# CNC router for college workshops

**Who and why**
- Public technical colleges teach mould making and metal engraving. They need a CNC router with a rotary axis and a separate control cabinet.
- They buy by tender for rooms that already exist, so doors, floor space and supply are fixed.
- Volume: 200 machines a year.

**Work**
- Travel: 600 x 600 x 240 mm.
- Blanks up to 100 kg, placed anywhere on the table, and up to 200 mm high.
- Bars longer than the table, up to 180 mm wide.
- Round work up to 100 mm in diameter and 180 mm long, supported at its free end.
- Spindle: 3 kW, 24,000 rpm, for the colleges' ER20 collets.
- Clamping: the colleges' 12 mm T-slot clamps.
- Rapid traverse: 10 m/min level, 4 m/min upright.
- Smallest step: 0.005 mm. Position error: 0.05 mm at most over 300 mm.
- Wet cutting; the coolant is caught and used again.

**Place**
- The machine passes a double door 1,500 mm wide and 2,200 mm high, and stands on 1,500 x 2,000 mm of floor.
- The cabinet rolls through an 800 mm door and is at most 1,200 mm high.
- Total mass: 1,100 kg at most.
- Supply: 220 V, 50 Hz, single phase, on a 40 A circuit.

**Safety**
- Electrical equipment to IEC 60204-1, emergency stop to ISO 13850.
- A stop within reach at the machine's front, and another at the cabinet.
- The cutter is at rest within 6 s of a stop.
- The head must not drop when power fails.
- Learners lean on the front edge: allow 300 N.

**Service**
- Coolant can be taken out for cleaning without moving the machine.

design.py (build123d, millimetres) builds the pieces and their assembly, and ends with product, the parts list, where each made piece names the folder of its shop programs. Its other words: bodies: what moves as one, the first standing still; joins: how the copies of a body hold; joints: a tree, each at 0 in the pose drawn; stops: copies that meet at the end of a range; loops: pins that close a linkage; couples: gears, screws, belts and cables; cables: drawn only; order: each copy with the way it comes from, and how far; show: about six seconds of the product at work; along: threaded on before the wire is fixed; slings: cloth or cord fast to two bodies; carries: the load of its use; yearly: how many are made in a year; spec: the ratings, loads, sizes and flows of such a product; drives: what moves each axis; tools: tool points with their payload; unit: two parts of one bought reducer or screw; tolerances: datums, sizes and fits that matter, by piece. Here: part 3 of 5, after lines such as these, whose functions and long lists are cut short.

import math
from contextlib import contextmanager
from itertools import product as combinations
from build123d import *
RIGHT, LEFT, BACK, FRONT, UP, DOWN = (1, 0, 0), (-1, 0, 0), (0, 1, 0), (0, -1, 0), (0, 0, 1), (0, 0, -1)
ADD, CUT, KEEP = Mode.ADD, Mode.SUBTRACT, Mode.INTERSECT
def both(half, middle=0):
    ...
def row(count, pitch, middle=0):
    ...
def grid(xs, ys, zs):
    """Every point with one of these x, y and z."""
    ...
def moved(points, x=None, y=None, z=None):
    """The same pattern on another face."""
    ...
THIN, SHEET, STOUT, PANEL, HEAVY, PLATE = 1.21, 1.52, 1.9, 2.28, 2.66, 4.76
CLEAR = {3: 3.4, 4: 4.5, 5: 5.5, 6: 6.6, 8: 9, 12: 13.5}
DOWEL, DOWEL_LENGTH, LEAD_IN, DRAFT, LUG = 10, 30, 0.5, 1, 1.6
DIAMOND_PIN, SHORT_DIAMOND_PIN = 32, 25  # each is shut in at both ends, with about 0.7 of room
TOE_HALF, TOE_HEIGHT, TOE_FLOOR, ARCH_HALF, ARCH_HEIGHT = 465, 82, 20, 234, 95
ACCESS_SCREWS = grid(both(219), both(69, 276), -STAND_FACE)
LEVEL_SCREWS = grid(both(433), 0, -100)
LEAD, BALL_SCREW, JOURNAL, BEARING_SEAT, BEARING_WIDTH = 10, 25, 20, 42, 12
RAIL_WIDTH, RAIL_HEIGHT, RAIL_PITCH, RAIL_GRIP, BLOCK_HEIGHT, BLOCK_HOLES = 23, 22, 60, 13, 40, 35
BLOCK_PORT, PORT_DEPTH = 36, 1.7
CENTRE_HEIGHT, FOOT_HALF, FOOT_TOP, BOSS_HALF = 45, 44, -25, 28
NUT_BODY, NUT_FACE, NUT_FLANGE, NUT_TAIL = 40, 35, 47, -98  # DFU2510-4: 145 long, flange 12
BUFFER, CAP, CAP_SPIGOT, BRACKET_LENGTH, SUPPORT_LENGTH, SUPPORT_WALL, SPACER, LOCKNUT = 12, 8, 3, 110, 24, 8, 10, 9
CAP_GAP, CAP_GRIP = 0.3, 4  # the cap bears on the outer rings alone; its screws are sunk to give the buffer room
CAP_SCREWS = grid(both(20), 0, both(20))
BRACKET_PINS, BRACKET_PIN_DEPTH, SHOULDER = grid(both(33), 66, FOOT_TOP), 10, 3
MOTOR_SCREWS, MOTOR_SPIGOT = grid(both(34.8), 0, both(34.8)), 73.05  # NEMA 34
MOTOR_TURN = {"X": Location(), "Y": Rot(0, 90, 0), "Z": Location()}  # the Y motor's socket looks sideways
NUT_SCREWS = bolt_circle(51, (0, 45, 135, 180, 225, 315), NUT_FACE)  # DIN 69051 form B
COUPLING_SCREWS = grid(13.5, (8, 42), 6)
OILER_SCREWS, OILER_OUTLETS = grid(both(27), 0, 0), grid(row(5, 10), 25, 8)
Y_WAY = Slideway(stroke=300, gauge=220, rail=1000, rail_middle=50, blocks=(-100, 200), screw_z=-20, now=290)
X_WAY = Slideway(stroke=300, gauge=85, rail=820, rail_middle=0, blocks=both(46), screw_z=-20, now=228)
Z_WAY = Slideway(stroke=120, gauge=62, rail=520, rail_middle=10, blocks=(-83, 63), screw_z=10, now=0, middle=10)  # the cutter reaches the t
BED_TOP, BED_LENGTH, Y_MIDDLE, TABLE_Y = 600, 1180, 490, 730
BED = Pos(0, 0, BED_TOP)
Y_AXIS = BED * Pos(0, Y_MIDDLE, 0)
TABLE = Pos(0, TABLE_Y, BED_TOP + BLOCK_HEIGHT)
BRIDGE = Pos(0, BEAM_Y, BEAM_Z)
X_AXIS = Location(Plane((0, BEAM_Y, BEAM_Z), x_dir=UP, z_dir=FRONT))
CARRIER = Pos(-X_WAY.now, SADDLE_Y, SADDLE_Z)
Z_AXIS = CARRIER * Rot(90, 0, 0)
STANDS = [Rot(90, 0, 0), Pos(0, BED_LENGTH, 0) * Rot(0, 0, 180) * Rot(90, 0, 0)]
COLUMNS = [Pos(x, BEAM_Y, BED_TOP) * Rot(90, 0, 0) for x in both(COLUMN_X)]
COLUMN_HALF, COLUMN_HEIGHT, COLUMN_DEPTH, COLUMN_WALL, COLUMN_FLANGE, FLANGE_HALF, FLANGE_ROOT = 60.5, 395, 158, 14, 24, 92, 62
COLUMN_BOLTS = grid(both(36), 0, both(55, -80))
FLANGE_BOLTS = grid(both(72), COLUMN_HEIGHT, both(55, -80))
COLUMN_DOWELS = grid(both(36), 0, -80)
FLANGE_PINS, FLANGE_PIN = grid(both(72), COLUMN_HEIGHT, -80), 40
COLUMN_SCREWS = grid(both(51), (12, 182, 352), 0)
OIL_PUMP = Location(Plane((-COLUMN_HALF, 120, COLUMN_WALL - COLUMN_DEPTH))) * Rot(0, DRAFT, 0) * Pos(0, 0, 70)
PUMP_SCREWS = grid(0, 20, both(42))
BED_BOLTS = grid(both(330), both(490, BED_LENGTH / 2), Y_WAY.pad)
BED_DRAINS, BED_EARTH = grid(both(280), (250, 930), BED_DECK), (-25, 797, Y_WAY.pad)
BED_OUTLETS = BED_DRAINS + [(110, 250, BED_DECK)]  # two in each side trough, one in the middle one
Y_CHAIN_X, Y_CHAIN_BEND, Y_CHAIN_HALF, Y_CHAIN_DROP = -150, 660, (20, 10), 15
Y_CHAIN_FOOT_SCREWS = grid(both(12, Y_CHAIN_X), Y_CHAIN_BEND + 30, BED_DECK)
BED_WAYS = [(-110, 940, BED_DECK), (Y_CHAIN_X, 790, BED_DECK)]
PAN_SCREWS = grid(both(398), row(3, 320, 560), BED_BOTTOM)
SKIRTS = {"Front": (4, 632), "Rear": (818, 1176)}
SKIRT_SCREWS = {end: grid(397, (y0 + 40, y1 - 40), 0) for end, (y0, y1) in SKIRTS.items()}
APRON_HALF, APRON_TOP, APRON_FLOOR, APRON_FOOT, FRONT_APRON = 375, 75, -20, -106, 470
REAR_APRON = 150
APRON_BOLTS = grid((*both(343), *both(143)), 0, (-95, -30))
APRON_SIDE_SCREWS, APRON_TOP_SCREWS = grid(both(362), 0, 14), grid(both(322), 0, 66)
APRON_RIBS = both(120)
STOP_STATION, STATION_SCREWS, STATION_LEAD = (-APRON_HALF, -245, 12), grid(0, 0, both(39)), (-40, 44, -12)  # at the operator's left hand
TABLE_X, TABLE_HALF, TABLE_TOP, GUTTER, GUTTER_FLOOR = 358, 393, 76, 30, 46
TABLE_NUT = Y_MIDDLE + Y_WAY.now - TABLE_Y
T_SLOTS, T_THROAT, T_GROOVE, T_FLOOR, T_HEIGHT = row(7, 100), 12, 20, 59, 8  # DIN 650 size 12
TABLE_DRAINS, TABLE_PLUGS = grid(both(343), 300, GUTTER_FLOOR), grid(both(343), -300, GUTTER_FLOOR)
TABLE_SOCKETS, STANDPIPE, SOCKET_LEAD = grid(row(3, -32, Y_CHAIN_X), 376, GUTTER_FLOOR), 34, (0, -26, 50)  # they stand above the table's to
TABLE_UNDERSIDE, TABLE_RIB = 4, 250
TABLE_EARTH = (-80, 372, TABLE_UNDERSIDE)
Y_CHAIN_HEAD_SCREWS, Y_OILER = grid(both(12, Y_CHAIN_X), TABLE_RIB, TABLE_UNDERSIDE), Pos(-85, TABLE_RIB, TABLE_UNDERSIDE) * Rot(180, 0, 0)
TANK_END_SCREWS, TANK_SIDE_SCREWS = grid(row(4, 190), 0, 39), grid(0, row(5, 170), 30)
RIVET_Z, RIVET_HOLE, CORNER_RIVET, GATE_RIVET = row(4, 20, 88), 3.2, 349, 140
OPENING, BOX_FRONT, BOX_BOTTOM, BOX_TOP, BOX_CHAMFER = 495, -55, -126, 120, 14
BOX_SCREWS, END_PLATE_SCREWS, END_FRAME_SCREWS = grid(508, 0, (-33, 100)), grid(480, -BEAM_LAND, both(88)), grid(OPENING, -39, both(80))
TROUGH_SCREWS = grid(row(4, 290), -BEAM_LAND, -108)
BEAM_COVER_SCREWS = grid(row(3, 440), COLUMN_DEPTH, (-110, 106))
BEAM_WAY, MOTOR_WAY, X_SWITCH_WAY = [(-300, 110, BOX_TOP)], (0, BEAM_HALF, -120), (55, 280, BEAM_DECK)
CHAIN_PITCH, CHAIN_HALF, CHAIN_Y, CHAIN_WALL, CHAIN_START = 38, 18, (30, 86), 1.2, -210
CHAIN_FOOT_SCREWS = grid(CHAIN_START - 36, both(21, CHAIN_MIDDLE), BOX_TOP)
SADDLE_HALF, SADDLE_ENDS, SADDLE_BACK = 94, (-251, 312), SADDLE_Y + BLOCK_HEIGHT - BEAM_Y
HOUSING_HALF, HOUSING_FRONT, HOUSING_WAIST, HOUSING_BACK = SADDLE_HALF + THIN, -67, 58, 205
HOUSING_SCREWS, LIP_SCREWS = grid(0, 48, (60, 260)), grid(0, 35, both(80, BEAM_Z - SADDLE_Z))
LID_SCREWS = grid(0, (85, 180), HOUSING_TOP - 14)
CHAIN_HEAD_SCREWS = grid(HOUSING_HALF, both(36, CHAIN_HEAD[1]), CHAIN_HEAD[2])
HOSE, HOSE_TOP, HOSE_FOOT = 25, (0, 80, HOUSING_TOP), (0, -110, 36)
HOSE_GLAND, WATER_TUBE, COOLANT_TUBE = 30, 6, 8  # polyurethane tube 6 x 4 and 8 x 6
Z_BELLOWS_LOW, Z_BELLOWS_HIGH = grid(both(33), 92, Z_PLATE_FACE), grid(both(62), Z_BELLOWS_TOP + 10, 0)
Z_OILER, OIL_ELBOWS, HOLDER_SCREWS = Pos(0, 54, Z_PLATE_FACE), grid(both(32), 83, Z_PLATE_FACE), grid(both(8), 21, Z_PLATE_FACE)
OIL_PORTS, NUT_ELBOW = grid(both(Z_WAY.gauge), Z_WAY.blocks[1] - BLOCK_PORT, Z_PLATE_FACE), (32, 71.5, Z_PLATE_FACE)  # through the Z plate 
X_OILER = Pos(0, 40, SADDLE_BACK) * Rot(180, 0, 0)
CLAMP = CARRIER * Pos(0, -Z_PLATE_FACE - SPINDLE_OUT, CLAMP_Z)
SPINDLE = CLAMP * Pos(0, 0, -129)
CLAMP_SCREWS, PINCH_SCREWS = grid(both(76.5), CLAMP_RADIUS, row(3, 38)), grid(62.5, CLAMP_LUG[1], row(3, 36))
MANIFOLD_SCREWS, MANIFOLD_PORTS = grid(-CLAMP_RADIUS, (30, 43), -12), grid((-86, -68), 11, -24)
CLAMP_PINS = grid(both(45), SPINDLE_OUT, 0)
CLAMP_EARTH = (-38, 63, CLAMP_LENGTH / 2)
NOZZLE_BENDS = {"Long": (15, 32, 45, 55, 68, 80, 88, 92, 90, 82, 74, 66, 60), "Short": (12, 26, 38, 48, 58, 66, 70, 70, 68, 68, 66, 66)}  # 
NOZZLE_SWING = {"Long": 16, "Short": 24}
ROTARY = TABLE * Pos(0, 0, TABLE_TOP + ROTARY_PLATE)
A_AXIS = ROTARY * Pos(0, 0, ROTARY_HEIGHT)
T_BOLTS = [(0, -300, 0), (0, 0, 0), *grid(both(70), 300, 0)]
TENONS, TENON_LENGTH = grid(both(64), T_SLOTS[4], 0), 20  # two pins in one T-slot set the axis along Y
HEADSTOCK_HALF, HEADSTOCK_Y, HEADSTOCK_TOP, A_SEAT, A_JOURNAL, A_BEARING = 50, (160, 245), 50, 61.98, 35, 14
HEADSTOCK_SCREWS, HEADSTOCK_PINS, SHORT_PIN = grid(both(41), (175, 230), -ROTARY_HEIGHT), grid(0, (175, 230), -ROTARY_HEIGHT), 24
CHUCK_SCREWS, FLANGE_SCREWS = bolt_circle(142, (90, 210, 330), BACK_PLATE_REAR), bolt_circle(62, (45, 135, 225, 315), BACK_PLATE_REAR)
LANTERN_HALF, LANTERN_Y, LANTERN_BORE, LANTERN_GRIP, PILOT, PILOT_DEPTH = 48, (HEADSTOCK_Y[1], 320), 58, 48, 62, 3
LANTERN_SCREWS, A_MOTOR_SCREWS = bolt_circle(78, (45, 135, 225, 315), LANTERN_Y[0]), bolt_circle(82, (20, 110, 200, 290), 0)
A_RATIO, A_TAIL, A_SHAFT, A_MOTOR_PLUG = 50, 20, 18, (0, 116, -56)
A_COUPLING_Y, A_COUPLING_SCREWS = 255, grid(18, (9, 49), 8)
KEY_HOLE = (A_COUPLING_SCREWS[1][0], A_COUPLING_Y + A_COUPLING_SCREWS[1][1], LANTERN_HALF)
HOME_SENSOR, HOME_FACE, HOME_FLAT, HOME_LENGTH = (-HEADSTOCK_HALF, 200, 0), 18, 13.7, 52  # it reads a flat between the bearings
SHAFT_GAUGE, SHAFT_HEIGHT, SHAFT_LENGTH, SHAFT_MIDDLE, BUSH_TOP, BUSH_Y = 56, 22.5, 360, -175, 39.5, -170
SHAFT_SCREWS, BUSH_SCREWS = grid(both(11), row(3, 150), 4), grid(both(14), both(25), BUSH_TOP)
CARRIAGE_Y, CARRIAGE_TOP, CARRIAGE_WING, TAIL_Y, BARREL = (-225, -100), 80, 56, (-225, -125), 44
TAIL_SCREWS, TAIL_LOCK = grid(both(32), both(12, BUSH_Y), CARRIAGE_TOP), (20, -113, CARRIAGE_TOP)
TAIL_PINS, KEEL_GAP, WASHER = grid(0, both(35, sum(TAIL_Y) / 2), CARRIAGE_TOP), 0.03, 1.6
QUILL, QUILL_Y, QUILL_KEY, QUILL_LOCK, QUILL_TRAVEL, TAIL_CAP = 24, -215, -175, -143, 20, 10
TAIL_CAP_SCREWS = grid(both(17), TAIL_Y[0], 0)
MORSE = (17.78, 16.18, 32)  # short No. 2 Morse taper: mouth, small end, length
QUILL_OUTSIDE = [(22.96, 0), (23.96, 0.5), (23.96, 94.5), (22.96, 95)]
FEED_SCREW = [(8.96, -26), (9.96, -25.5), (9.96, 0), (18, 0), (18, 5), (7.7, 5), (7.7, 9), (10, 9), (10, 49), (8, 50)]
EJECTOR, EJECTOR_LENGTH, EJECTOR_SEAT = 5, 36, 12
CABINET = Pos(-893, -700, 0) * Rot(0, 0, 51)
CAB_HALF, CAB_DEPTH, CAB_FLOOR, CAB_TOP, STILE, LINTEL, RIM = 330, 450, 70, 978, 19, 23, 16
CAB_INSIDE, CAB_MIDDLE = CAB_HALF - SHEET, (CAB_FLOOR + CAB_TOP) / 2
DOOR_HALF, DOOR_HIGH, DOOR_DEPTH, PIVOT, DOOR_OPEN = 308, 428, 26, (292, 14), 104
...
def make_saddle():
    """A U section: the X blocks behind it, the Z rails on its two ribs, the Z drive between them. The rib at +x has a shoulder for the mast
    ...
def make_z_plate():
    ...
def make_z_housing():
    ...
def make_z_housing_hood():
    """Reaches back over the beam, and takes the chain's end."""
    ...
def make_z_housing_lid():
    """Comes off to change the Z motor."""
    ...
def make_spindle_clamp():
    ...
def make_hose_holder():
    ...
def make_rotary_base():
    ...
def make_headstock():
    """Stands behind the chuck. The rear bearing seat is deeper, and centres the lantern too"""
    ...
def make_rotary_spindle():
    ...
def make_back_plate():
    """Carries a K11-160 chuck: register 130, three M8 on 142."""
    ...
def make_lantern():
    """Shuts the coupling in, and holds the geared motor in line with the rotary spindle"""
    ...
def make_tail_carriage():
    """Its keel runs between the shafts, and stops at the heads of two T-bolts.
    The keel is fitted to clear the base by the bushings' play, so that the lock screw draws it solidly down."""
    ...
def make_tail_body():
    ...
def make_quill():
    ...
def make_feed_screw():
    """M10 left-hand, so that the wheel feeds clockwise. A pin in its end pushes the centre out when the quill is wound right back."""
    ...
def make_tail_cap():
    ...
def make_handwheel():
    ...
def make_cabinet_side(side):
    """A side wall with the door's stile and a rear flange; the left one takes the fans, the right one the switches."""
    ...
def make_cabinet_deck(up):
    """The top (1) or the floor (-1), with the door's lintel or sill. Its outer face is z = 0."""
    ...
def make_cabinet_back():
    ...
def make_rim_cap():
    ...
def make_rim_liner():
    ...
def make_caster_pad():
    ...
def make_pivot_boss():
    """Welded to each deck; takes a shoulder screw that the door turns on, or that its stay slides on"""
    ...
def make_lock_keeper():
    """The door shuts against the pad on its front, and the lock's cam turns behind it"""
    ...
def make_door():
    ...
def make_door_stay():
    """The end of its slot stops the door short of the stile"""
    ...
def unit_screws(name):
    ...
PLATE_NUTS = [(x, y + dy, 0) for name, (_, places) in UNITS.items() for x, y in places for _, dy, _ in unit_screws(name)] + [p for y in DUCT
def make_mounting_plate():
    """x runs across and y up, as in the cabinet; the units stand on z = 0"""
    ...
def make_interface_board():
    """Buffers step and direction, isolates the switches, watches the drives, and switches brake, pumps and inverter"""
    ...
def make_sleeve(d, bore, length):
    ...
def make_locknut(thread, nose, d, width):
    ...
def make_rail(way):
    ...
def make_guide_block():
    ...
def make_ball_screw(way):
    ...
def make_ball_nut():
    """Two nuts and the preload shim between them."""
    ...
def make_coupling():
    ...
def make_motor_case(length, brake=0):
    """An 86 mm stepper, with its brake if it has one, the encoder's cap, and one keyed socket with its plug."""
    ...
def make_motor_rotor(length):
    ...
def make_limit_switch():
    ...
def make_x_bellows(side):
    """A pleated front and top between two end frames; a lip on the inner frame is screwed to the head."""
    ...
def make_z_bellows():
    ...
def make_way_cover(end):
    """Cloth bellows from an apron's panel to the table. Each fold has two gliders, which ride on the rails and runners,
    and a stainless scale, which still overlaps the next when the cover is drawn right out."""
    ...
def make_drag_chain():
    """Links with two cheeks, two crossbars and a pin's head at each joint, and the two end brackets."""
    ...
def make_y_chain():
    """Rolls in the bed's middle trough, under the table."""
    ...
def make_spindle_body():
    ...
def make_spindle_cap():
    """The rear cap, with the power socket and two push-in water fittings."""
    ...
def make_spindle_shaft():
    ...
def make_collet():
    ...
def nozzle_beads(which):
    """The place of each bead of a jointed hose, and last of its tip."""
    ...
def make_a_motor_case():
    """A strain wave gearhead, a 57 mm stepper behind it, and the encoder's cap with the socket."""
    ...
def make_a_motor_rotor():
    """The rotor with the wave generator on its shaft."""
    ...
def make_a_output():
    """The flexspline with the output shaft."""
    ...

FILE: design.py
def make_a_coupling():
    with BuildPart() as coupling:
        turned("y", [(55, 0), (55, 20), (52, 20), (52, 38), (55, 38), (55, 58)], A_SHAFT)
        holes([(0, 0, 0)], FRONT, A_TAIL, 29)
        for ys in ((0, 20), (38, 58)):
            box((0, 30), ys, both(0.75), CUT)
        holes(A_COUPLING_SCREWS, UP, 6, 40)
        sunk(A_COUPLING_SCREWS, UP, 6, 8, 25)
    return coupling.part


def make_home_sensor():
    with BuildPart() as sensor:
        turned("z", [(7, 0), (8, 0.5), (8, 42), (7, 42), (7, HOME_LENGTH)])
        hexagon(13, both(3, HEADSTOCK_HALF - HOME_FACE + 3))
    return sensor.part


def make_supported_shaft():
    with BuildPart() as shaft:
        prism("y", outline(mirrored([(15, 0), (15, 4), (6.5, 4), (2.5, 14), (2.5, SHAFT_HEIGHT)])), both(SHAFT_LENGTH / 2))
        posts([(0, -SHAFT_LENGTH / 2, SHAFT_HEIGHT)], BACK, 12, SHAFT_LENGTH)
        holes(SHAFT_SCREWS, UP, CLEAR[4], 4)
    return shaft.part


def make_ball_bushing():
    with BuildPart() as block:
        box(both(20), both(35), (12, BUSH_TOP))
        holes([(0, 35, SHAFT_HEIGHT)], BACK, 12.06, 70)
        prism("y", outline(mirrored([(8, 11), (3.5, 19)])), both(35), CUT)
        holes(BUSH_SCREWS, UP, 5, 11)
    return block.part


def make_thumb_screw():
    with BuildPart() as screw:
        turned("z", [(4, 0), (5, 0.5), (5, 12), (20, 12), (20, 16)])
    return screw.part


def make_tank_screw():
    with BuildPart() as screw:
        turned("z", [(3, -8), (4, -7.5), (4, 0), (8, 0), (8, 6), (16, 6), (16, 9.5)])
    return screw.part


def make_dead_centre():
    mouth, small, taper = MORSE
    with BuildPart() as centre:
        turned("y", [(small + 0.1, 2 - taper), (mouth, 0), (mouth, 8), (0.5, 23)])
    return centre.part


CASTER_AXLE = (24, 0, CASTER_PAD + WHEEL / 2 - CAB_FLOOR)


def make_caster_plate():
    with BuildPart() as plate:
        prism("z", oblong(both(29), both(29), 5), (-2.5, 0))
        turned("z", [(16, -10.5), (16, -9.05), (12, -9.05), (12, -2.5)])
        holes(CASTER_SCREWS, UP, CLEAR[5], 3)
    return plate.part


def make_caster_fork(pedal=False):
    x, _, z = CASTER_AXLE
    with BuildPart() as fork:
        turned("z", [(44, -9), (44, -6), (38, -5), (38, -2.55)], 12.1)
        if pedal:  # the brake of the rear pair
            prism("y", outline([(x - 4, z - 4), (x + 30, z + 14), (x + 30, z + 20), (x - 4, z + 6)]), (13.5, 15.5))
            box((x + 18, x + 30), (13.5, 26), (z + 18, z + 20))
        for side in both(1):
            prism("y", outline([(-18, -7), (18, -7), (x + 8, z - 7), (x - 8, z - 7)], 3), (side * 11.2, side * 13.5))
        posts([(x, -16, z)], BACK, 8, 32)
    return fork.part


def make_caster_wheel():
    with BuildPart() as wheel:
        side = [(16, -11), (18, -8), (32, -8), (34, -10), (WHEEL - 5, -10), (WHEEL, -6)]
        turned("y", side + [(d, -y) for d, y in reversed(side)], 8.1)
    return wheel.part


def make_lock_body():
    with BuildPart() as lock:
        prism("y", outline(mirrored([(7, -46), (15, -38), (15, 43)]), 3), (-7, 0))
        prism("y", oblong(both(10), (-14, 30), 2), (-9, -7))
        posts([(0, -7, -26)], FRONT, 16, 2)
        prism("y", oblong(both(10.7), both(27.7), 3), (0, KEEPER_Y + STOUT))
        for xs, zs in (((-10.7, -8), (-14, -9)), ((9, 10.7), (14, 24))):  # the cam's stops
            box(xs, (KEEPER_Y, KEEPER_Y + 5), zs)
        holes([(0, KEEPER_Y + STOUT, 0)], BACK, 10.1, 15)
        holes(LOCK_SCREWS, BACK, 4, 5.5)
    return lock.part


def make_lock_cam():
    y = KEEPER_Y + STOUT
    with BuildPart() as cam:
        prism("y", oblong((-44, 10), both(9), 6), (y + 0.05, y + 3))
        posts([(0, y - 14.9, 0)], BACK, 10, 17)
    return cam.part


def make_fan():
    with BuildPart() as fan:
        prism("z", oblong(both(60), both(60), 5), (-FAN_DEPTH, 0))
        holes([(0, 0, 0)], UP, 114, FAN_DEPTH)
        posts([(0, 0, 0)], DOWN, 44, FAN_DEPTH)
        box(both(58), both(3), (-FAN_DEPTH, 3 - FAN_DEPTH))
        with Locations([Rot(0, 0, a) * Pos(37, 0, -17) * Rot(50, 0, 0) for a in range(0, 360, 72)]):
            Box(36, 24, 1.5)
        holes(FAN_SCREWS, UP, 4, FAN_DEPTH)
    return fan.part


def make_fan_filter():
    with BuildPart() as grille:
        prism("z", oblong(both(61), both(61), 5), (0, 9))
        with Locations(grid(0, row(13, 8), 0)):
            Box(92, 6.2, 20, mode=CUT)
        holes(FAN_SCREWS, DOWN, CLEAR[4], 9)
        holes(moved(FAN_SCREWS, z=9), UP, 9, 4)
    return grille.part


def terminals(name):
    """Where each of a unit's terminals lies."""
    width, height, depth = UNITS[name][0]
    found = {}
    for side, marks in zip(both(1), map(str.split, TERMINALS[name])):
        found.update(zip(marks, grid(row(len(marks), (width - 6) // len(marks)), side * (height / 2 - 6), depth - 14)))
    return found


def make_unit(name):
    """An electrical unit's case, with slots and terminals."""
    width, height, depth = UNITS[name][0]
    with BuildPart() as unit:
        prism("z", oblong(both(width / 2), both(height / 2), 2), (0, depth))
        box(both(12), both(height / 2 + 13), (0, 2))
        for side, _ in zip(both(1), TERMINALS[name]):
            box(both(width / 2 - 3), both(12, side * height / 2), (depth - 14, depth), CUT)
        holes(terminals(name).values(), UP, 2, 4)
        with Locations(grid(row(int(width // 12), 10), height / 8, depth)):
            Box(3, height / 3, 4, mode=CUT)
        holes(unit_screws(name), DOWN, CLEAR[4], 2)
    return unit.part


def make_wire_duct():
    with BuildPart() as duct:
        box(both(235), both(12.5), (0, 40))
        box(both(235), both(11), (2, 40), CUT)
        with Locations(grid(row(23, 20), 0, 25)):
            Box(8, 30, 30, mode=CUT)
        holes(DUCT_SCREWS, DOWN, CLEAR[4], 2)
    return duct.part


def make_panel_part(knob):
    """A 22 mm operator with a knob of that diameter."""
    with BuildPart() as part:
        turned("z", [(20, -40), (20, -12), (22, -12), (22, 0), (30, 0), (30, 8), (18, 8), (18, 14), (knob, 14), (knob, 22), (knob - 8, 26)])
    return part.part


def make_stop_station():
    """A sealed box with a mushroom head that faces the operator"""
    with BuildPart() as station:
        prism("y", oblong((-56, 0), both(31), 4), both(26))
        box((-2, 0), both(10), both(46))
        posts([(-32, -26, 0)], FRONT, 28, 14)
        posts([(-32, -40, 0)], FRONT, 40, 12)
        chamfer(station.faces().sort_by(Axis.Y)[0].edges(), 4)
        posts([STATION_LEAD], FRONT, 17, 18)
        holes(STATION_SCREWS, RIGHT, CLEAR[4], 2)
    return station.part


def make_pendant():
    with BuildPart() as pendant:
        prism("y", outline([(-70, 0), (70, 0), (70, 14), (-40, 30), (-70, 26)], 4), both(42))
        prism("z", oblong(both(70), both(40), 14), (0, 40), KEEP)
        posts([(-68, 0, 19)], LEFT, 12, 22)
        with Locations([Pos(15, 0, 22) * Rot(0, 8.3, 0) * Pos(p) for p in grid(row(4, 16, 14), row(4, 16), 0)]):
            Box(12, 12, 2)
    return pendant.part


def make_tank(ports, tube, mouth):
    """A tank with its pump's head and push-in ports. Filler, handle, sight gauge and fixing ear face the window."""
    with BuildPart() as tank:
        prism("z", oblong(both(150), both(160), 15), (0, TANK_HEIGHT))
        prism("z", oblong(both(147), both(157), 12), (3, TANK_HEIGHT - 3), CUT)
        box(both(85), (-182, -150), (0, 3))
        box(both(50), (-188, -160), (80, 92))
        box(both(42), (-181, -160), (80, 92), CUT)
        box(both(7, 110), (-165, -160), (15, TANK_HEIGHT - 10))
        posts([(0, 70, TANK_HEIGHT)], UP, 80, PUMP_HEAD)
        posts([FILLER], DOWN, mouth + 8, FILLER[2] - TANK_HEIGHT)
        holes([FILLER], UP, mouth, 20)
        posts(TANK_PORTS[:ports], DOWN, tube + 6, 20)
        holes(TANK_PORTS[:ports], UP, tube, 14)
        holes(TANK_SCREWS, DOWN, CLEAR[4], 3)
    return tank.part


def make_radiator():
    """Its two fans draw air down through the core and out by the slots in the pan."""
    with BuildPart() as radiator:
        prism("z", oblong(both(120), both(60), 5), (0, 25))
        prism("z", oblong(both(138), both(60), 5), (25, 55))
        box(both(160), both(15), (0, 3))
        holes(grid(both(60), 0, 0), DOWN, 114, 25)
        posts(grid(both(60), 0, 4), UP, 44, 21)
        with Locations(grid(0, row(11, 10), 40)):
            Box(232, 7, 30, mode=CUT)
        posts(RADIATOR_PORTS, DOWN, 12, 20)
        holes(RADIATOR_PORTS, UP, WATER_TUBE, 14)
        holes(RADIATOR_SCREWS, DOWN, CLEAR[4], 3)
    return radiator.part


def make_junction_box():
    """The leads of the machine end in two hooded plugs on its lid."""
    with BuildPart() as case:
        prism("z", oblong(both(58), both(90), 6), (0, 75))
        for xs, ys in (((-22, 54), (20, 80)), ((24, 54), (-36, 12))):
            prism("z", oblong(xs, ys, 4), (75, 110))
        box(both(76), both(15), (0, 3))
        holes(JUNCTION_SCREWS, DOWN, CLEAR[4], 3)
    return case.part


# ---------------------------------------------------------------- assembly, step by step

# The screws of the drives and of all that moves are set in medium threadlocker; plugs and hose tails in thread sealant.
PLACES, BODIES, JOINS, ORDER = {}, {"frame": []}, [], []
benches = [ORDER]


class Station:
    """A frame to measure from, and the body to which what is fitted there belongs."""

    def __init__(self, frame, body="frame"):
        self.frame, self.body = frame, body

    def at(self, place=(0, 0, 0), body=None):
        return Station(self.frame * (place if isinstance(place, Location) else Pos(place)), body or self.body)

    def point(self, p):
        return [round(v, 3) for v in (self.frame * Pos(p)).position]

    def way(self, v):
        return [round(c, 6) for c in (self.frame * Pos(v)).position - self.frame.position]

    def via(self, *points):
        """Corners of a cable's way."""
        return [(self.body, Vector(self.point(p))) for p in points]

    def stop(self, point, way):
        return [self.body, self.point(point), self.way(Vector(way).normalized())]

    def place(self, name, places=((0, 0, 0),)):
        names = []
        for place in places:
            PLACES.setdefault(name, []).append(self.at(place).frame)
            names.append(f"{name}-{len(PLACES[name])}")
        BODIES.setdefault(self.body, []).extend(names)
        return names

    def bring(self, names, way=UP, travel=300):
        benches[-1].append({"put": names, "from": self.way(way), "travel": travel})
        return names

    def put(self, name, places=((0, 0, 0),), way=UP, travel=300):
        return self.bring(self.place(name, places), way, travel)

    def pour(self, name):
        benches[-1].append({"put": self.place(name), "in_place": "poured"})
        return benches[-1][-1]["put"]

    def fit(self, name, points, way, proud=0, travel=30):
        """Parts whose z points along way, that far proud of the points."""
        return self.put(name, [facing(p, way) * Pos(0, 0, proud) for p in points], way, travel)

    def cap(self, d, length, points, way, proud=0):
        return self.fit(f"Cap screw M{d}x{length}", points, way, proud, length + 40)

    def button(self, d, length, points, way, proud=0):
        return self.fit(f"Button screw M{d}x{length}", points, way, proud, length + 10)

    def clinch(self, points, way, t, sheet):
        join(self.fit("Clinch nut M4", points, way, t), sheet, "press")

    def dowel_pair(self, points, way, piece, pins=(("Dowel", DOWEL_LENGTH), ("Diamond pin", DIAMOND_PIN))):
        """A round dowel and a diamond pin, pressed half way into a piece. The diamond's lands lie across the line between them."""
        line = Vector(points[1]) - Vector(points[0])
        for (name, length), point in zip(pins, points):
            join(self.put(name, [Location(Plane(point, x_dir=line, z_dir=way)) * Pos(0, 0, -(length // 2))], way, 30), piece, "press")

    def earth_stud(self, point, way, t, sheet):
        """A stud through the sheet, with a lug and a nut on its masked face."""
        join(self.put("Earth stud", [facing(point, way)], tuple(-v for v in way), 40), sheet, "press")
        self.fit("Earth lug", [point], way, t)
        self.fit("Nut M6", [point], way, t + LUG)

    def earth_screw(self, point, way, turn=0):
        self.put("Earth lug", [facing(point, way) * Rot(0, 0, turn)], way, 30)
        self.cap(6, 10, [point], way, LUG)

    def oiler(self, place):
        self.at(place).put("Oil distributor", travel=30)
        self.at(place).cap(4, 20, OILER_SCREWS, UP, 14)

    def gland(self, name, thread, point, way, t):
        self.fit(name, [point], way, travel=50)
        self.fit(f"Gland nut M{thread}", [point], tuple(-v for v in way), t, 45)


@contextmanager
def group(name):
    """What is built on the bench first."""
    benches.append([])
    yield ["@" + name]
    ORDER.append({"group": name, "steps": benches.pop()})


def join(firsts, seconds, how):
    JOINS.extend([a, b, how] for a in firsts for b in seconds)


def fit_bearing(name, fixed, turning, way):
    ring = fixed.at(facing((0, 0, 0), BACK))
    outer, inner = ring.place(f"{name} outer ring"), ring.at(body=turning).place(f"{name} inner ring")
    fixed.bring(outer + inner, way, 60)
    return outer, inner

def fit_slideway(axis, way, base, carriage):
    """Rails, blocks, switches and the drive of one axis. Returns its motor, its screw and nut, and its buffers."""
    size, motor = ("Short", "Z") if axis == "Z" else ("Long", axis)
    base.put(f"{axis} rail", grid(both(way.gauge), way.rail_middle, 0))
    base.cap(6, 25, way.rail_screws, UP, RAIL_GRIP)
    base.at((0, way.now, 0), carriage).put("Guide block", grid(both(way.gauge), way.blocks, 0), FRONT, way.rail / 2 - way.rail_middle + way.now + max(way.blocks) + 50)
    base.put("Limit switch", [Pos(at) * Rot(0, 0, turn) for at, turn in zip(way.switches, (180, 0))])
    base.cap(3, 12, way.switch_screws, UP, 8)
    line, turning = base.at((0, 0, way.screw_z)), f"{axis} screw"
    nut, near, far = line.at((0, way.now, 0), carriage), line.at((0, way.bracket, 0)), line.at((0, way.support, 0))
    with group(f"{axis} fixed end") as fixed_end:
        bracket = near.put("Motor bracket")
        for y in (CAP_SPIGOT + BEARING_WIDTH, CAP_SPIGOT):
            fit_bearing("Thrust bearing", near.at((0, y, 0)), turning, FRONT)
        cap = near.put("Bearing cap", way=FRONT)
        near.cap(5, 12, CAP_SCREWS, FRONT, CAP_GRIP)
        near_buffer = near.fit("Buffer", [(0, -CAP, 0)], FRONT)
        join(near_buffer, cap, "glue")
    with group(f"{axis} floating end") as floating_end:
        support = far.put("Floating support")
        fit_bearing("Floating bearing", far.at((0, -SUPPORT_WALL - BEARING_WIDTH, 0)), turning, FRONT)
        far_buffer = far.fit("Buffer", [(0, 0, 0)], BACK)
        join(far_buffer, support, "glue")
    with group(f"{axis} drive") as drive:
        pair = line.bring(line.at(body=turning).place(f"{size} ball screw") + nut.place(f"{size} ball nut"))
        nut.put("Z nut housing" if axis == "Z" else "Nut housing", way=FRONT, travel=900)
        nut.cap(6, 25, moved(NUT_SCREWS, y=NUT_FLANGE), BACK)
        line.bring(fixed_end, BACK)
        shaft = near.at(body=turning)
        shaft.put("Bearing spacer", [(0, CAP_SPIGOT + 2 * BEARING_WIDTH, 0)], BACK)
        shaft.put("Locknut M20", [(0, CAP_SPIGOT + 2 * BEARING_WIDTH + SPACER, 0)], BACK)
        line.bring(floating_end, FRONT)
        far.at(body=turning).put("Locknut M20", [Pos(0, -SUPPORT_WALL - BEARING_WIDTH, 0) * Rot(0, 0, 180)], FRONT)
        hub, flange = shaft.at((0, 50, 0)), near.at((0, BRACKET_LENGTH, 0))
        coupling = hub.put("Coupling", way=BACK)
        motor = flange.bring(flange.place(f"{motor} motor", [MOTOR_TURN[axis]]) + flange.at(body=turning).place(f"{motor} rotor"), BACK)
        flange.cap(6, 20, MOTOR_SCREWS, BACK, 10)
        hub.cap(5, 16, COUPLING_SCREWS, UP)
        join(coupling, [pair[0], motor[1]], "clamp")
    base.bring(drive)
    base.cap(8, 35, way.foot_screws, UP, CENTRE_HEIGHT + FOOT_TOP)
    # The nut is run to each end to set bracket and support in line with the rails; then the pin holes are reamed through bracket and pad together.
    join(base.fit("Dowel", way.pins, UP, -BRACKET_PIN_DEPTH, 110), bracket, "press")
    return motor, pair, far_buffer + near_buffer


# Pedestal, bed, Y axis and table
floor, bed, table = Station(Location()), Station(BED), Station(TABLE, "table")
floor.put("Stand", STANDS)
for stand in map(Station, STANDS):
    stand.fit("Levelling screw", LEVEL_SCREWS, BACK, 35)
    stand.fit("Thin nut M16", LEVEL_SCREWS, BACK, TOE_FLOOR)
    stand.put("Access cover")
    stand.button(5, 10, ACCESS_SCREWS, UP, SHEET)
bed_copy = bed.put("Bed")
bed.cap(12, 100, BED_BOLTS, UP)
bed.fit("Hose tail", BED_OUTLETS, DOWN, 12)
bed.fit("Bed gland", BED_WAYS, UP, travel=100)
bed.earth_screw(BED_EARTH, UP, 90)
bed.put("Y chain")
bed.button(4, 8, Y_CHAIN_FOOT_SCREWS, UP, CHAIN_WALL)
Y_MOTOR, Y_PAIR, Y_BUFFERS = fit_slideway("Y", Y_WAY, Station(Y_AXIS), "table")
with group("table") as piped_table:
    slab = table.put("Table")
    table.oiler(Y_OILER)
    table.earth_screw(TABLE_EARTH, DOWN)
    table.fit("Set screw M10x10", TABLE_PLUGS, UP)
    table.fit("Table socket", TABLE_SOCKETS, UP, travel=60)
table.bring(piped_table)
table.cap(6, 60, Y_WAY.block_screws(TABLE_NUT, 53), UP)
table.cap(8, 70, Y_WAY.housing_screws(TABLE_NUT, 57), UP)
join(table.fit("Hole plug M6", Y_WAY.block_screws(TABLE_NUT, 53), UP, 6) + table.fit("Hole plug M8", Y_WAY.housing_screws(TABLE_NUT, 57), UP, 8), slab, "press")
table.put("Spacer sleeve", moved(Y_CHAIN_HEAD_SCREWS, z=TABLE_UNDERSIDE - Y_CHAIN_DROP), BACK, 160)
ORDER.append({"put": table.place("Button screw M4x25", [facing(p, DOWN) * Pos(0, 0, Y_CHAIN_DROP + CHAIN_WALL) for p in Y_CHAIN_HEAD_SCREWS]), "path": [[0, 0, -27], [0, 160, 0], [0, 0, 200]]})

# Rotary axis and tailstock
rotary, a_line = Station(ROTARY, "table"), Station(A_AXIS, "table")
chuck, tail, barrel = a_line.at(body="chuck"), rotary.at(body="tailstock"), a_line.at(body="tailstock")
with group("chuck on its spindle") as work_spindle:
    a_spindle = chuck.put("Rotary spindle")
    chuck.put("Back plate", way=FRONT)
    chuck.cap(6, 20, FLANGE_SCREWS, FRONT, 10)
    chuck.put("Chuck", way=FRONT)
    chuck.cap(8, 25, CHUCK_SCREWS, BACK)
ram, feed = a_line.at((0, QUILL_Y, 0), "quill"), a_line.at((0, TAIL_Y[0], 0), "handwheel")
with group("feed screw") as feed_screw:
    join(feed.put("Feed screw"), feed.fit("Ejector pin", [(0, FEED_SCREW[-1][1], 0)], BACK, -EJECTOR_SEAT), "press")
with group("tailstock") as tailstock:
    barrel.put("Tail body")
    quill = ram.put("Quill", way=BACK)
    join(ram.put("Dead centre", [(0, QUILL_OUTSIDE[-1][1], 0)], BACK), quill, "press")
    barrel.button(5, 12, [(0, QUILL_KEY, BARREL / 2)], UP)  # its tip is the quill's key
    barrel.put("Thumb screw", [(0, QUILL_LOCK, QUILL_OUTSIDE[1][0] / 2)])
    feed.bring(feed_screw, FRONT)
    barrel.put("Tail cap", [(0, TAIL_Y[0], 0)], FRONT)
    barrel.cap(4, 12, TAIL_CAP_SCREWS, FRONT, 5)
    feed.fit("Handwheel", [(0, -TAIL_CAP - 0.1, 0)], FRONT)
    feed.fit("Set screw M4x6", [(0, -TAIL_CAP - 4.1, 10)], UP)
with group("rotary unit") as rotary_unit:
    rotary_base = rotary.put("Rotary base")
    join(rotary.fit("Tenon pin", TENONS, DOWN), rotary_base, "press")
    rotary.dowel_pair(moved(HEADSTOCK_PINS, z=0), UP, rotary_base, (("Short dowel", SHORT_PIN), ("Short diamond pin", SHORT_DIAMOND_PIN)))
    headstock = a_line.put("Headstock")
    a_line.cap(6, 20, HEADSTOCK_SCREWS, DOWN, 6)
    for y, way in ((HEADSTOCK_Y[0], FRONT), (HEADSTOCK_Y[1] - PILOT_DEPTH - A_BEARING, BACK)):
        outer, inner = fit_bearing("Rotary bearing", a_line.at((0, y, 0)), "chuck", way)
        join(outer, headstock, "press")
        if way == FRONT:  # the rear ring slides, for the locknut to set
            join(inner, a_spindle, "press")
    chuck.bring(work_spindle, FRONT)
    chuck.put("Locknut M35", [(0, HEADSTOCK_Y[1] - PILOT_DEPTH, 0)], BACK)
    a_hub, a_motor = chuck.at((0, A_COUPLING_Y, 0)), a_line.at((0, LANTERN_Y[1], 0))
    a_coupling = a_hub.put("A coupling", way=BACK)
    a_hub.cap(6, 20, A_COUPLING_SCREWS[:1], UP)
    lantern = a_line.put("Lantern", way=BACK)
    a_line.cap(6, 60, LANTERN_SCREWS, BACK, LANTERN_GRIP)
    A_MOTOR = a_motor.bring(a_motor.place("A motor") + a_motor.at(body="A rotor").place("A rotor") + a_motor.at(body="chuck").place("A output"), BACK)
    a_motor.fit("Cap screw M5x25", A_MOTOR_SCREWS, BACK, 10, 200)
    a_hub.cap(6, 20, A_COUPLING_SCREWS[1:], UP)
    join(a_coupling, a_spindle + A_MOTOR[2:], "clamp")
    join(a_line.fit("Hole plug M6", [KEY_HOLE], UP, -17), lantern, "press")
    a_line.fit("Home sensor", [HOME_SENSOR], LEFT, HOME_FACE - HEADSTOCK_HALF, 60)
    for x in both(SHAFT_GAUGE):  # set to a test bar in the chuck before they are tightened
        rotary.at((x, SHAFT_MIDDLE, 0)).put("Supported shaft")
        rotary.at((x, SHAFT_MIDDLE, 0)).cap(4, 12, SHAFT_SCREWS, UP)
    tail.put("Ball bushing", grid(both(SHAFT_GAUGE), BUSH_Y, 0), FRONT)
    tail_carriage = tail.put("Tail carriage")
    for x in both(SHAFT_GAUGE):
        tail.at((x, BUSH_Y, 0)).cap(5, 25, moved(BUSH_SCREWS, z=CARRIAGE_WING), UP)
    tail.put("Lock T-nut", [Pos(*TAIL_LOCK[:2], -6.2) * Rot(0, 0, 90)], DOWN)
    tail.fit("Washer M8", [TAIL_LOCK], UP)
    tail.cap(8, 90, [TAIL_LOCK], UP, WASHER)
    tail.dowel_pair(TAIL_PINS, UP, tail_carriage)
    tail.bring(tailstock)
    tail.cap(6, 30, TAIL_SCREWS, UP, 19)
TOOL_SETTER = (-255, T_SLOTS[0], TABLE_TOP)
setter_bolt = (TOOL_SETTER[0] - 33, T_SLOTS[0], TABLE_TOP + 12)
table.put("T-nut", moved(T_BOLTS + [setter_bolt], z=T_FLOOR + T_HEIGHT), LEFT, 700)
rotary.bring(rotary_unit)
rotary.cap(8, 25, T_BOLTS, UP)
table.put("Tool setter", [TOOL_SETTER], travel=50)
table.cap(8, 25, [setter_bolt], UP)

# Splash tank, aprons and way covers
TURNS = [Location(), Rot(0, 0, 180)]
for turn in TURNS:
    table.at(turn).put("Tank guard", [(TABLE_X, 0, 0)], RIGHT)
    table.at(turn).button(4, 8, moved(TANK_SIDE_SCREWS, x=TABLE_X), RIGHT, STOUT)
for turn in TURNS:
    wall = table.at(turn * Pos(0, -TABLE_HALF, 0))
    wall.put("Tank end", way=FRONT)
    wall.put("Gate strip", grid(both(GATE_RIVET), 0, 0))
    wall.fit("Rivet", grid((*both(CORNER_RIVET), *both(GATE_RIVET)), -STOUT, RIVET_Z), FRONT)
for end, depth, y, turn in (("Front", FRONT_APRON, 0, TURNS[0]), ("Rear", REAR_APRON, BED_LENGTH, TURNS[1])):
    root = bed.at(Pos(0, y, 0) * turn)
    with group(f"{end} apron") as apron:  # MIG; the seams between tray and cheeks are welded tight
        tray = root.put(f"{end} apron tray")
        for hand, way, screw in zip(("left", "right"), (LEFT, RIGHT), APRON_SIDE_SCREWS):
            cheek = root.put(f"{end} {hand} cheek", way=way)
            root.clinch(moved([screw], y=-depth), BACK, 2 * STOUT, cheek)
            join(cheek, tray, "weld")
        if end == "Front":
            join(root.put("Apron rib", grid(APRON_RIBS, 0, 0), DOWN), tray, "weld")
            root.at(STOP_STATION).clinch(STATION_SCREWS, RIGHT, STOUT, ["Front left cheek-1"])
        join(root.put(f"{end} runner", grid(both(Y_WAY.gauge), 0, 0)), tray, "weld")
    root.bring(apron, FRONT)
    root.cap(8, 12, APRON_BOLTS, FRONT, STOUT)
    join(root.pour("Apron seal"), tray, "glue")
    nose = root.at((0, -depth, 0))
    with group(f"{end} way cover") as way_cover:
        nose.at(body="table").put(f"{end} way cover", [(0, STOUT, 0)])
        nose.put("Clamp bar", [(0, STOUT + 2, 0)], LEFT, 750)
    nose.bring(way_cover)
    table.at(turn).button(4, 10, moved(TANK_END_SCREWS, y=-TABLE_HALF), FRONT, STOUT + 2)
    nose.put("Apron panel", way=FRONT)
    nose.button(4, 8, APRON_SIDE_SCREWS + APRON_TOP_SCREWS, FRONT)
join(table.pour("Sealant"), slab, "glue")
bed.at(STOP_STATION).put("Stop station", way=LEFT)
bed.at(STOP_STATION).button(4, 8, STATION_SCREWS, LEFT, 2)

# Columns, beam and X axis
bridge, beam = Station(BRIDGE), Station(X_AXIS)
for column in map(Station, COLUMNS):
    column.dowel_pair(COLUMN_DOWELS, BACK, bed_copy)
    column.put("Column", way=BACK)
    column.cap(12, 120, COLUMN_BOLTS, FRONT, 100)
beam_copy = beam.put("Beam", way=RIGHT)
for column in map(Station, COLUMNS):
    column.cap(12, 45, FLANGE_BOLTS, FRONT, COLUMN_FLANGE)
    # The beam is set square to the Y rails and bolted down; then each pin hole is reamed from below through flange and beam together.
    join(column.fit("Long dowel", FLANGE_PINS, FRONT, COLUMN_FLANGE - FLANGE_PIN, 60), beam_copy, "press")
    column.put("Column cover")
    column.button(4, 8, COLUMN_SCREWS, UP, THIN)
for end in SKIRTS:
    bed.put(f"{end} skirt", [Pos(0, sum(SKIRTS[end]) / 2, 0) * half for half in TURNS])
    bed.button(5, 10, SKIRT_SCREWS[end] + sided(SKIRT_SCREWS[end], -1), UP, STOUT)
with group("pan with tanks") as pan:
    bare_pan = bed.put("Pedestal pan")
    bed.clinch(PAN_NUTS, DOWN, STOUT, bare_pan)
    bed.earth_stud(PAN_EARTH, UP, STOUT, bare_pan)
    bed.gland("Conduit fitting", 48, PAN_PORT, LEFT, STOUT)
    bed.fit("Pan grommet", [PAN_WAY], LEFT)
    for name, (at, screws) in PAN_UNITS.items():
        bed.at(at).put(name, travel=400)
        bed.at(at).fit("Tank screw" if "tank" in name else "Button screw M4x8", screws, UP, 3, 18)
bed.bring(pan, LEFT, 1000)
for side, screws in zip(both(1), (PAN_SCREWS[:3], PAN_SCREWS[3:])):
    ORDER.append({"put": bed.place("Button screw M6x12", [facing(p, DOWN) * Pos(0, 0, STOUT) for p in screws]), "path": [[0, 0, -30], [200 * side, 0, 0]]})
oiler = Station(COLUMNS[0] * OIL_PUMP)
oiler.bring(oiler.place("Oil pump") + oiler.place("Oil reservoir"), LEFT)
oiler.button(5, 10, PUMP_SCREWS, LEFT, 3)
bridge.put("Bellows trough", way=FRONT)
bridge.button(4, 8, TROUGH_SCREWS, FRONT, SHEET)
X_MOTOR, X_PAIR, X_BUFFERS = fit_slideway("X", X_WAY, beam, "saddle")

# Saddle, Z axis and housing
saddle, slide, head = Station(Z_AXIS, "saddle"), Station(Z_AXIS, "slide"), Station(CARRIER, "saddle")
saddle.put("Saddle")
saddle.oiler(X_OILER)
beam.at(body="saddle").cap(6, 25, X_WAY.block_screws(X_WAY.now, BLOCK_HEIGHT + 18), UP)
beam.at(body="saddle").cap(8, 25, X_WAY.housing_screws(X_WAY.now, BLOCK_HEIGHT + 12), UP)
Z_MOTOR, Z_PAIR, Z_BUFFERS = fit_slideway("Z", Z_WAY, saddle, "slide")
slide.put("Port seal", moved(OIL_PORTS, z=BLOCK_HEIGHT - PORT_DEPTH))
z_plate = slide.put("Z plate")
slide.cap(6, 20, Z_WAY.block_screws(0, BLOCK_HEIGHT + 13), UP)
slide.cap(8, 25, Z_WAY.housing_screws(0, BLOCK_HEIGHT + 12), UP)
saddle.put("Z bellows")
saddle.button(4, 8, Z_BELLOWS_HIGH, UP, 2)
slide.button(4, 8, Z_BELLOWS_LOW, UP, 2)
with group("Z housing") as z_housing:  # TIG welded
    hood = head.put("Z housing hood")
    head.clinch(CHAIN_HEAD_SCREWS, LEFT, THIN, hood)
    join(head.put("Z housing", way=FRONT), hood, "weld")
head.bring(z_housing, travel=800)
with group("Z lid") as z_lid:
    lid = head.put("Z housing lid")
    for side in both(1):
        head.clinch(moved(LID_SCREWS, x=side * SADDLE_HALF), (-side, 0, 0), THIN, lid)
    head.gland("Hose fitting", HOSE_GLAND, HOSE_TOP, UP, THIN)
head.bring(z_lid)
for side in both(1):
    head.button(4, 8, moved(HOUSING_SCREWS + LID_SCREWS, x=side * HOUSING_HALF), (side, 0, 0))

# Bellows, end boxes, rear cover and chain
for side, hand in ((-1, "Left"), (1, "Right")):
    out = (side, 0, 0)
    with group(f"{hand} end plate") as end_plate:
        plate = bridge.put(f"{hand} end plate")
        bridge.clinch(sided(moved(BOX_SCREWS, y=BOX_FRONT), side), BACK, 2 * SHEET, plate)
    bridge.bring(end_plate, FRONT)
    bridge.button(4, 8, sided(END_PLATE_SCREWS, side), FRONT, SHEET)
    bridge.put(f"{hand} bellows")
    bridge.button(4, 6, sided(END_FRAME_SCREWS, side), out, SHEET)
    head.button(4, 10, moved(LIP_SCREWS, x=side * HOUSING_HALF), out, 2)
    with group(f"{hand} end box") as end_box:  # TIG welded
        wrap = bridge.put(f"{hand} box wrap")
        join(bridge.put(f"{hand} box face", [(0, BOX_FRONT, 0)], FRONT) + bridge.put(f"{hand} box face", [(0, COLUMN_DEPTH, 0)], BACK), wrap, "weld")
    bridge.bring(end_box, out)
    bridge.button(4, 8, sided(moved(BOX_SCREWS, y=BOX_FRONT), side), FRONT)
    bridge.button(4, 8, sided(moved(BOX_SCREWS, y=COLUMN_DEPTH), side), BACK, SHEET)
with group("beam cover") as beam_cover:
    cover = bridge.put("Beam cover")
    bridge.clinch(CHAIN_FOOT_SCREWS, DOWN, SHEET, cover)
    bridge.fit("Beam grommet", BEAM_WAY, UP)
bridge.bring(beam_cover, BACK)
bridge.button(4, 8, BEAM_COVER_SCREWS, BACK, SHEET)
bridge.at(body="saddle").put("Drag chain", way=BACK)
bridge.button(4, 6, CHAIN_FOOT_SCREWS, UP, CHAIN_WALL)
head.button(4, 6, CHAIN_HEAD_SCREWS, RIGHT, CHAIN_WALL)

# Spindle and nozzles
clamp, spindle, quill_end = Station(CLAMP, "slide"), Station(SPINDLE, "slide"), Station(SPINDLE, "spindle")
clamp.dowel_pair(CLAMP_PINS, FRONT, z_plate)
collar = clamp.put("Spindle clamp", way=FRONT)
clamp.cap(8, 35, CLAMP_SCREWS, FRONT)
clamp.earth_screw(CLAMP_EARTH, UP, -90)
SPINDLE_UNIT = spindle.bring(spindle.place("Spindle body") + quill_end.place("Spindle shaft") + spindle.place("Spindle cap"), travel=900)
clamp.cap(6, 35, PINCH_SCREWS, FRONT)
join(collar, SPINDLE_UNIT[:1], "clamp")
collet = quill_end.put("Collet", way=DOWN, travel=50)
quill_end.put("Collet nut", way=DOWN, travel=50)
join(collet, quill_end.put("Cutter", way=DOWN, travel=50), "clamp")
slide.put("Oil elbow", [Pos(at) * Rot(0, 0, turn) for at, turn in zip([*OIL_ELBOWS, *OIL_PORTS, NUT_ELBOW], (0, 180, -90, -90, 0))])
slide.oiler(Z_OILER)
head.at(body="slide").put("Hose holder", way=FRONT)
slide.button(4, 10, HOLDER_SCREWS, UP, HEAVY)
head.at(body="slide").gland("Hose fitting", HOSE_GLAND, HOSE_FOOT, UP, HEAVY)
with group("coolant nozzles") as nozzles:
    clamp.put("Coolant manifold")
    for which, port in zip(NOZZLE_BENDS, MANIFOLD_PORTS):
        outlet = clamp.at(Pos(port) * Rot(0, 0, NOZZLE_SWING[which]))
        swivel = outlet.at(body=f"{which.lower()} nozzle")
        outlet.bring(outlet.place("Coolant valve") + swivel.place(f"{which} jointed hose") + swivel.place("Nozzle tip", nozzle_beads(which)[-1:]), DOWN, 30)
clamp.bring(nozzles, LEFT)
clamp.cap(4, 12, MANIFOLD_SCREWS, LEFT, 5)

# Cabinet
cabinet = Station(CABINET)
mount, door = cabinet.at(Pos(0, MOUNT_Y, 0) * Rot(90, 0, 0)), cabinet.at(body="door")
with group("mounting plate") as wired_plate:
    chassis = mount.put("Mounting plate")
    mount.clinch(PLATE_NUTS, DOWN, PANEL, chassis)
    board = mount.at((*BOARD_AT, -PANEL))
    join(board.put("Standoff", BOARD_HOLES, DOWN, 30), chassis, "press")
    board.put("Interface board", [(0, 0, STANDOFF)])
    board.cap(3, 6, BOARD_HOLES, UP, STANDOFF + BOARD_THICKNESS)
    for name, (_, places) in UNITS.items():
        for x, y in places:
            mount.at((x, y, 0)).put(name)
            mount.at((x, y, 0)).button(4, 8, unit_screws(name), UP, 2)
    for y in DUCTS:
        mount.at((0, y, 0)).put("Wire duct")
        mount.at((0, y, 0)).button(4, 8, DUCT_SCREWS, UP, 2)
with group("door") as locked_door:
    leaf = door.put("Door", [(0, 0, CAB_MIDDLE)])
    door.earth_stud(DOOR_EARTH, UP, STOUT, leaf)
    benches[-1].append({"put": door.place("Door seal", [(0, 0, CAB_MIDDLE)]), "in_place": "wound"})
    join(["Door seal-1"], leaf, "glue")
    eye = door.at((*STAY_EYE, STAY_Z))
    join(eye.put("Stay stud", [facing((0, 0, STOUT), DOWN)], travel=40), leaf, "press")
    eye.fit("Stay bush", [(0, 0, 0)], DOWN)
    eye.fit("Pivot washer", [(0, 0, 0)], DOWN)
    eye.at(body="stay").put("Door stay", [Location(Plane((0, 0, 0.05 - STAY_BUSH), x_dir=STAY_SHUT, z_dir=UP))], DOWN, 30)
    eye.fit("Washer M6", [(0, 0, 0)], DOWN, STAY_BUSH)
    eye.fit("Nut M6", [(0, 0, 0)], DOWN, STAY_BUSH + WASHER)
    lock = door.at(LOCK)
    lock.put("Lock body", way=FRONT)
    lock.button(4, 6, LOCK_SCREWS, BACK, STOUT)
with group("cabinet back") as fitted_back:
    rear = cabinet.put("Cabinet back")
    join(cabinet.put("Stud", [facing(p, FRONT) for p in MOUNT_STUDS], BACK, 40), rear, "press")
    cabinet.earth_stud(EARTH_STUD, FRONT, SHEET, rear)
    cabinet.gland("Mains gland", 25, MAINS_GLAND, BACK, SHEET)
    cabinet.gland("Pendant socket", 30, PENDANT_SOCKET, BACK, SHEET)
    cabinet.fit("Spacer sleeve", MOUNT_STUDS, FRONT, SHEET, 50)
    cabinet.bring(wired_plate, FRONT)
    cabinet.fit("Nut M6", moved(MOUNT_STUDS, y=MOUNT_Y), FRONT, 0, 200)
KEEPER_AT, CASTER_FEET = (-CAB_INSIDE, KEEPER_Y, LOCK[2]), [cabinet.at(Pos(x, y, z - CASTER_PAD) * TURNS[x > 0]) for x, y, z in CASTERS]
with group("cabinet") as whole_cabinet:  # MIG stitch welds, ground flush
    bottom = cabinet.put("Cabinet floor", [(0, 0, CAB_FLOOR)])
    join(cabinet.put("Pivot boss", [Pos(*PIVOT, CAB_FLOOR + SHEET) * Rot(90, 0, 0)]), bottom, "weld")
    join(cabinet.put("Caster pad", CASTERS, DOWN), bottom, "weld")
    sides = cabinet.put("Cabinet left side", way=LEFT) + cabinet.put("Cabinet right side", way=RIGHT)
    join(cabinet.put("Lock keeper", [KEEPER_AT], travel=600), sides[:1], "weld")
    top = cabinet.put("Cabinet top", [(0, 0, CAB_TOP)])
    join(cabinet.put("Pivot boss", [Pos(*at, CAB_TOP - SHEET) * Rot(-90, 0, 0) for at in (PIVOT, STAY_POST)], DOWN), top, "weld")
    join(sides, bottom + top, "weld")
    for side, wall in zip(both(1), sides):
        cabinet.clinch(sided(BACK_SCREWS, side), FRONT, 2 * SHEET, [wall])
        liner = cabinet.put("Rim liner", [(side * (CAB_INSIDE - RIM - SHEET / 2), 0, 0)])
        join(liner, top, "weld")
        join(cabinet.put("Rim cap", [(side * (CAB_INSIDE - RIM / 2), 0, 0)]), [wall, *liner], "weld")
    cabinet.earth_stud(FLOOR_EARTH, UP, SHEET, bottom)
    join(cabinet.put("Door pad", [KEEPER_AT], RIGHT), ["Lock keeper-1"], "glue")
    for k, foot in enumerate(CASTER_FEET, 1):
        kind = "Caster" if k % 2 else "Braked caster"
        foot.bring(foot.place(f"{kind} plate") + foot.at(body=f"swivel {k}").place(f"{kind} fork") + foot.at(body=f"wheel {k}").place(f"{kind} wheel", [CASTER_AXLE]), DOWN)
        foot.button(5, 10, CASTER_SCREWS, DOWN, 2.5)
    for at, blowing in zip(FANS, (Pos(0, 0, -SHEET), Pos(0, 0, -SHEET - FAN_DEPTH) * Rot(180, 0, 0))):
        vent = cabinet.at(facing(at, LEFT))
        vent.put("Fan", [blowing], DOWN, 100)
        vent.put("Fan filter")
        vent.button(4, 16, FAN_SCREWS, UP, 5)
    cabinet.gland("Conduit fitting", 48, CAB_PORT, RIGHT, SHEET)
    for name, at in PANEL_PARTS.items():
        cabinet.gland(name, 22, at, RIGHT, SHEET)
    cabinet.put("Pivot washer", [(*PIVOT, CAB_MIDDLE - DOOR_HIGH - PIVOT_WASHER)])
    cabinet.bring(locked_door, FRONT)
    for at, way in (((*PIVOT, CAB_FLOOR), UP), ((*PIVOT, CAB_TOP), DOWN), ((*STAY_POST, CAB_TOP), DOWN)):
        cabinet.fit("Shoulder screw", [at], way, SHEET + BOSS_LENGTH)
    lock.at(body="cam").put("Lock cam", way=BACK, travel=500)
    cabinet.bring(fitted_back, BACK)
    cabinet.button(4, 8, BACK_SCREWS + sided(BACK_SCREWS, -1), BACK)
    join(cabinet.pour("Deck seal"), top, "glue")
cabinet.bring(whole_cabinet)
PENDANT = Pos(-205, 60, CAB_TOP) * Rot(0, 0, -8)
join(cabinet.put("Pendant", [PENDANT]), top, "rests")


def copies(name, piece):
    return [place * piece for place in PLACES[name]]


if __name__ == "__main__":
    assembly = Compound(children=[
        *copies("Left bellows", make_x_bellows(-1)),  # Left bellows
        *copies("Right bellows", make_x_bellows(1)),  # Right bellows
        *copies("Z bellows", make_z_bellows()),  # Z bellows
        *copies("Front way cover", make_way_cover("Front")),  # Front way cover
        *copies("Rear way cover", make_way_cover("Rear")),  # Rear way cover
        *copies("Drag chain", make_drag_chain()),  # Drag chain
        *copies("Stand", make_stand()),  # Stand
        *copies("Access cover", make_access_cover()),  # Access cover
        *copies("Pedestal pan", make_pedestal_pan()),  # Pedestal pan
        *copies("Bed", make_bed()),  # Bed
        *copies("Front apron tray", make_apron_tray(FRONT_APRON)),  # Front apron tray
        *copies("Rear apron tray", make_apron_tray(REAR_APRON)),  # Rear apron tray
        *copies("Front left cheek", make_apron_cheek(FRONT_APRON, -1)),  # Front left cheek
        *copies("Front right cheek", make_apron_cheek(FRONT_APRON, 1)),  # Front right cheek
        *copies("Rear left cheek", make_apron_cheek(REAR_APRON, -1)),  # Rear left cheek
        *copies("Rear right cheek", make_apron_cheek(REAR_APRON, 1)),  # Rear right cheek
        *copies("Apron rib", make_apron_rib()),  # Apron rib
        *copies("Front runner", make_runner("Front", FRONT_APRON)),  # Front runner
        *copies("Rear runner", make_runner("Rear", REAR_APRON)),  # Rear runner
        *copies("Apron panel", make_apron_panel()),  # Apron panel
        *copies("Clamp bar", make_clamp_bar()),  # Clamp bar
        *copies("Front skirt", make_skirt("Front")),  # Front skirt
        *copies("Rear skirt", make_skirt("Rear")),  # Rear skirt
        *copies("Table", make_table()),  # Table
        *copies("Tank end", make_tank_end()),  # Tank end
        *copies("Tank guard", make_tank_guard()),  # Tank guard
        *copies("Gate strip", make_gate_strip()),  # Gate strip
        *copies("Column", make_column()),  # Column
        *copies("Column cover", make_column_cover()),  # Column cover
        *copies("Beam", make_beam()),  # Beam
        *copies("Beam cover", make_beam_cover()),  # Beam cover
        *copies("Bellows trough", make_bellows_trough()),  # Bellows trough
        *copies("Left end plate", make_end_plate(-1)),  # Left end plate
        *copies("Right end plate", make_end_plate(1)),  # Right end plate
        *copies("Left box wrap", make_box_wrap(-1)),  # Left box wrap
        *copies("Right box wrap", make_box_wrap(1)),  # Right box wrap
        *copies("Left box face", make_box_face(-1)),  # Left box face
        *copies("Right box face", make_box_face(1)),  # Right box face
        *copies("Motor bracket", make_motor_bracket()),  # Motor bracket
        *copies("Bearing cap", make_bearing_cap()),  # Bearing cap
        *copies("Floating support", make_floating_support()),  # Floating support
        *copies("Nut housing", make_nut_housing(X_WAY)),  # Nut housing
        *copies("Z nut housing", make_nut_housing(Z_WAY)),  # Z nut housing
        *copies("Bearing spacer", make_bearing_spacer()),  # Bearing spacer
        *copies("Saddle", make_saddle()),  # Saddle
        *copies("Z plate", make_z_plate()),  # Z plate
        *copies("Z housing", make_z_housing()),  # Z housing
        *copies("Z housing hood", make_z_housing_hood()),  # Z housing hood
        *copies("Z housing lid", make_z_housing_lid()),  # Z housing lid
        *copies("Spindle clamp", make_spindle_clamp()),  # Spindle clamp
        *copies("Hose holder", make_hose_holder()),  # Hose holder
        *copies("Rotary base", make_rotary_base()),  # Rotary base
        *copies("Headstock", make_headstock()),  # Headstock
        *copies("Rotary spindle", make_rotary_spindle()),  # Rotary spindle

        *copies("Back plate", make_back_plate()),  # Back plate
        *copies("Lantern", make_lantern()),  # Lantern
        *copies("Tail carriage", make_tail_carriage()),  # Tail carriage
        *copies("Tail body", make_tail_body()),  # Tail body
        *copies("Quill", make_quill()),  # Quill
        *copies("Feed screw", make_feed_screw()),  # Feed screw
        *copies("Tail cap", make_tail_cap()),  # Tail cap
        *copies("Handwheel", make_handwheel()),  # Handwheel
        *copies("Cabinet left side", make_cabinet_side(-1)),  # Cabinet left side
        *copies("Cabinet right side", make_cabinet_side(1)),  # Cabinet right side
        *copies("Cabinet top", make_cabinet_deck(1)),  # Cabinet top
        *copies("Cabinet floor", make_cabinet_deck(-1)),  # Cabinet floor
        *copies("Cabinet back", make_cabinet_back()),  # Cabinet back
        *copies("Rim cap", make_rim_cap()),  # Rim cap
        *copies("Rim liner", make_rim_liner()),  # Rim liner
        *copies("Caster pad", make_caster_pad()),  # Caster pad
        *copies("Pivot boss", make_pivot_boss()),  # Pivot boss
        *copies("Lock keeper", make_lock_keeper()),  # Lock keeper
        *copies("Door", make_door()),  # Door
        *copies("Door stay", make_door_stay()),  # Door stay
        *copies("Mounting plate", make_mounting_plate()),  # Mounting plate
        *copies("Interface board", make_interface_board()),  # Interface board
        *copies("X rail", make_rail(X_WAY)),  # X rail
        *copies("Y rail", make_rail(Y_WAY)),  # Y rail
        *copies("Z rail", make_rail(Z_WAY)),  # Z rail
        *copies("Guide block", make_guide_block()),  # Guide block
        *copies("Long ball screw", make_ball_screw(X_WAY)),  # Long ball screw
        *copies("Long ball nut", make_ball_nut()),  # Long ball nut
        *copies("Short ball screw", make_ball_screw(Z_WAY)),  # Short ball screw
        *copies("Short ball nut", make_ball_nut()),  # Short ball nut
        *copies("Thrust bearing inner ring", make_sleeve(27, JOURNAL, BEARING_WIDTH)),  # Thrust bearing inner ring
        *copies("Thrust bearing outer ring", make_sleeve(BEARING_SEAT, 27.6, BEARING_WIDTH)),  # Thrust bearing outer ring
        *copies("Rotary bearing inner ring", make_sleeve(44, A_JOURNAL, A_BEARING)),  # Rotary bearing inner ring
        *copies("Rotary bearing outer ring", make_sleeve(round(A_SEAT), 44.6, A_BEARING)),  # Rotary bearing outer ring
        *copies("Floating bearing inner ring", make_sleeve(27, JOURNAL, BEARING_WIDTH)),  # Floating bearing inner ring
        *copies("Floating bearing outer ring", make_sleeve(BEARING_SEAT, 27.6, BEARING_WIDTH)),  # Floating bearing outer ring
        *copies("Locknut M20", make_locknut(JOURNAL, 27, 32, LOCKNUT)),  # Locknut M20
        *copies("Locknut M35", make_locknut(A_JOURNAL, 44, 52, LOCKNUT)),  # Locknut M35
        *copies("Buffer", make_sleeve(38, 29, BUFFER)),  # Buffer
        *copies("Coupling", make_coupling()),  # Coupling
        *copies("X motor", make_motor_case(118)),  # X motor
        *copies("X rotor", make_motor_rotor(118)),  # X rotor
        *copies("Y motor", make_motor_case(156)),  # Y motor
        *copies("Y rotor", make_motor_rotor(156)),  # Y rotor
        *copies("Z motor", make_motor_case(118, brake=42)),  # Z motor
        *copies("Z rotor", make_motor_rotor(118)),  # Z rotor
        *copies("A motor", make_a_motor_case()),  # A motor
        *copies("A rotor", make_a_motor_rotor()),  # A rotor
        *copies("A output", make_a_output()),  # A output
        *copies("A coupling", make_a_coupling()),  # A coupling
        *copies("Home sensor", make_home_sensor()),  # Home sensor
        *copies("Limit switch", make_limit_switch()),  # Limit switch
        *copies("Y chain", make_y_chain()),  # Y chain
        *copies("Spindle body", make_spindle_body()),  # Spindle body
        *copies("Spindle cap", make_spindle_cap()),  # Spindle cap
        *copies("Spindle shaft", make_spindle_shaft()),  # Spindle shaft
        *copies("Collet", make_collet()),  # Collet
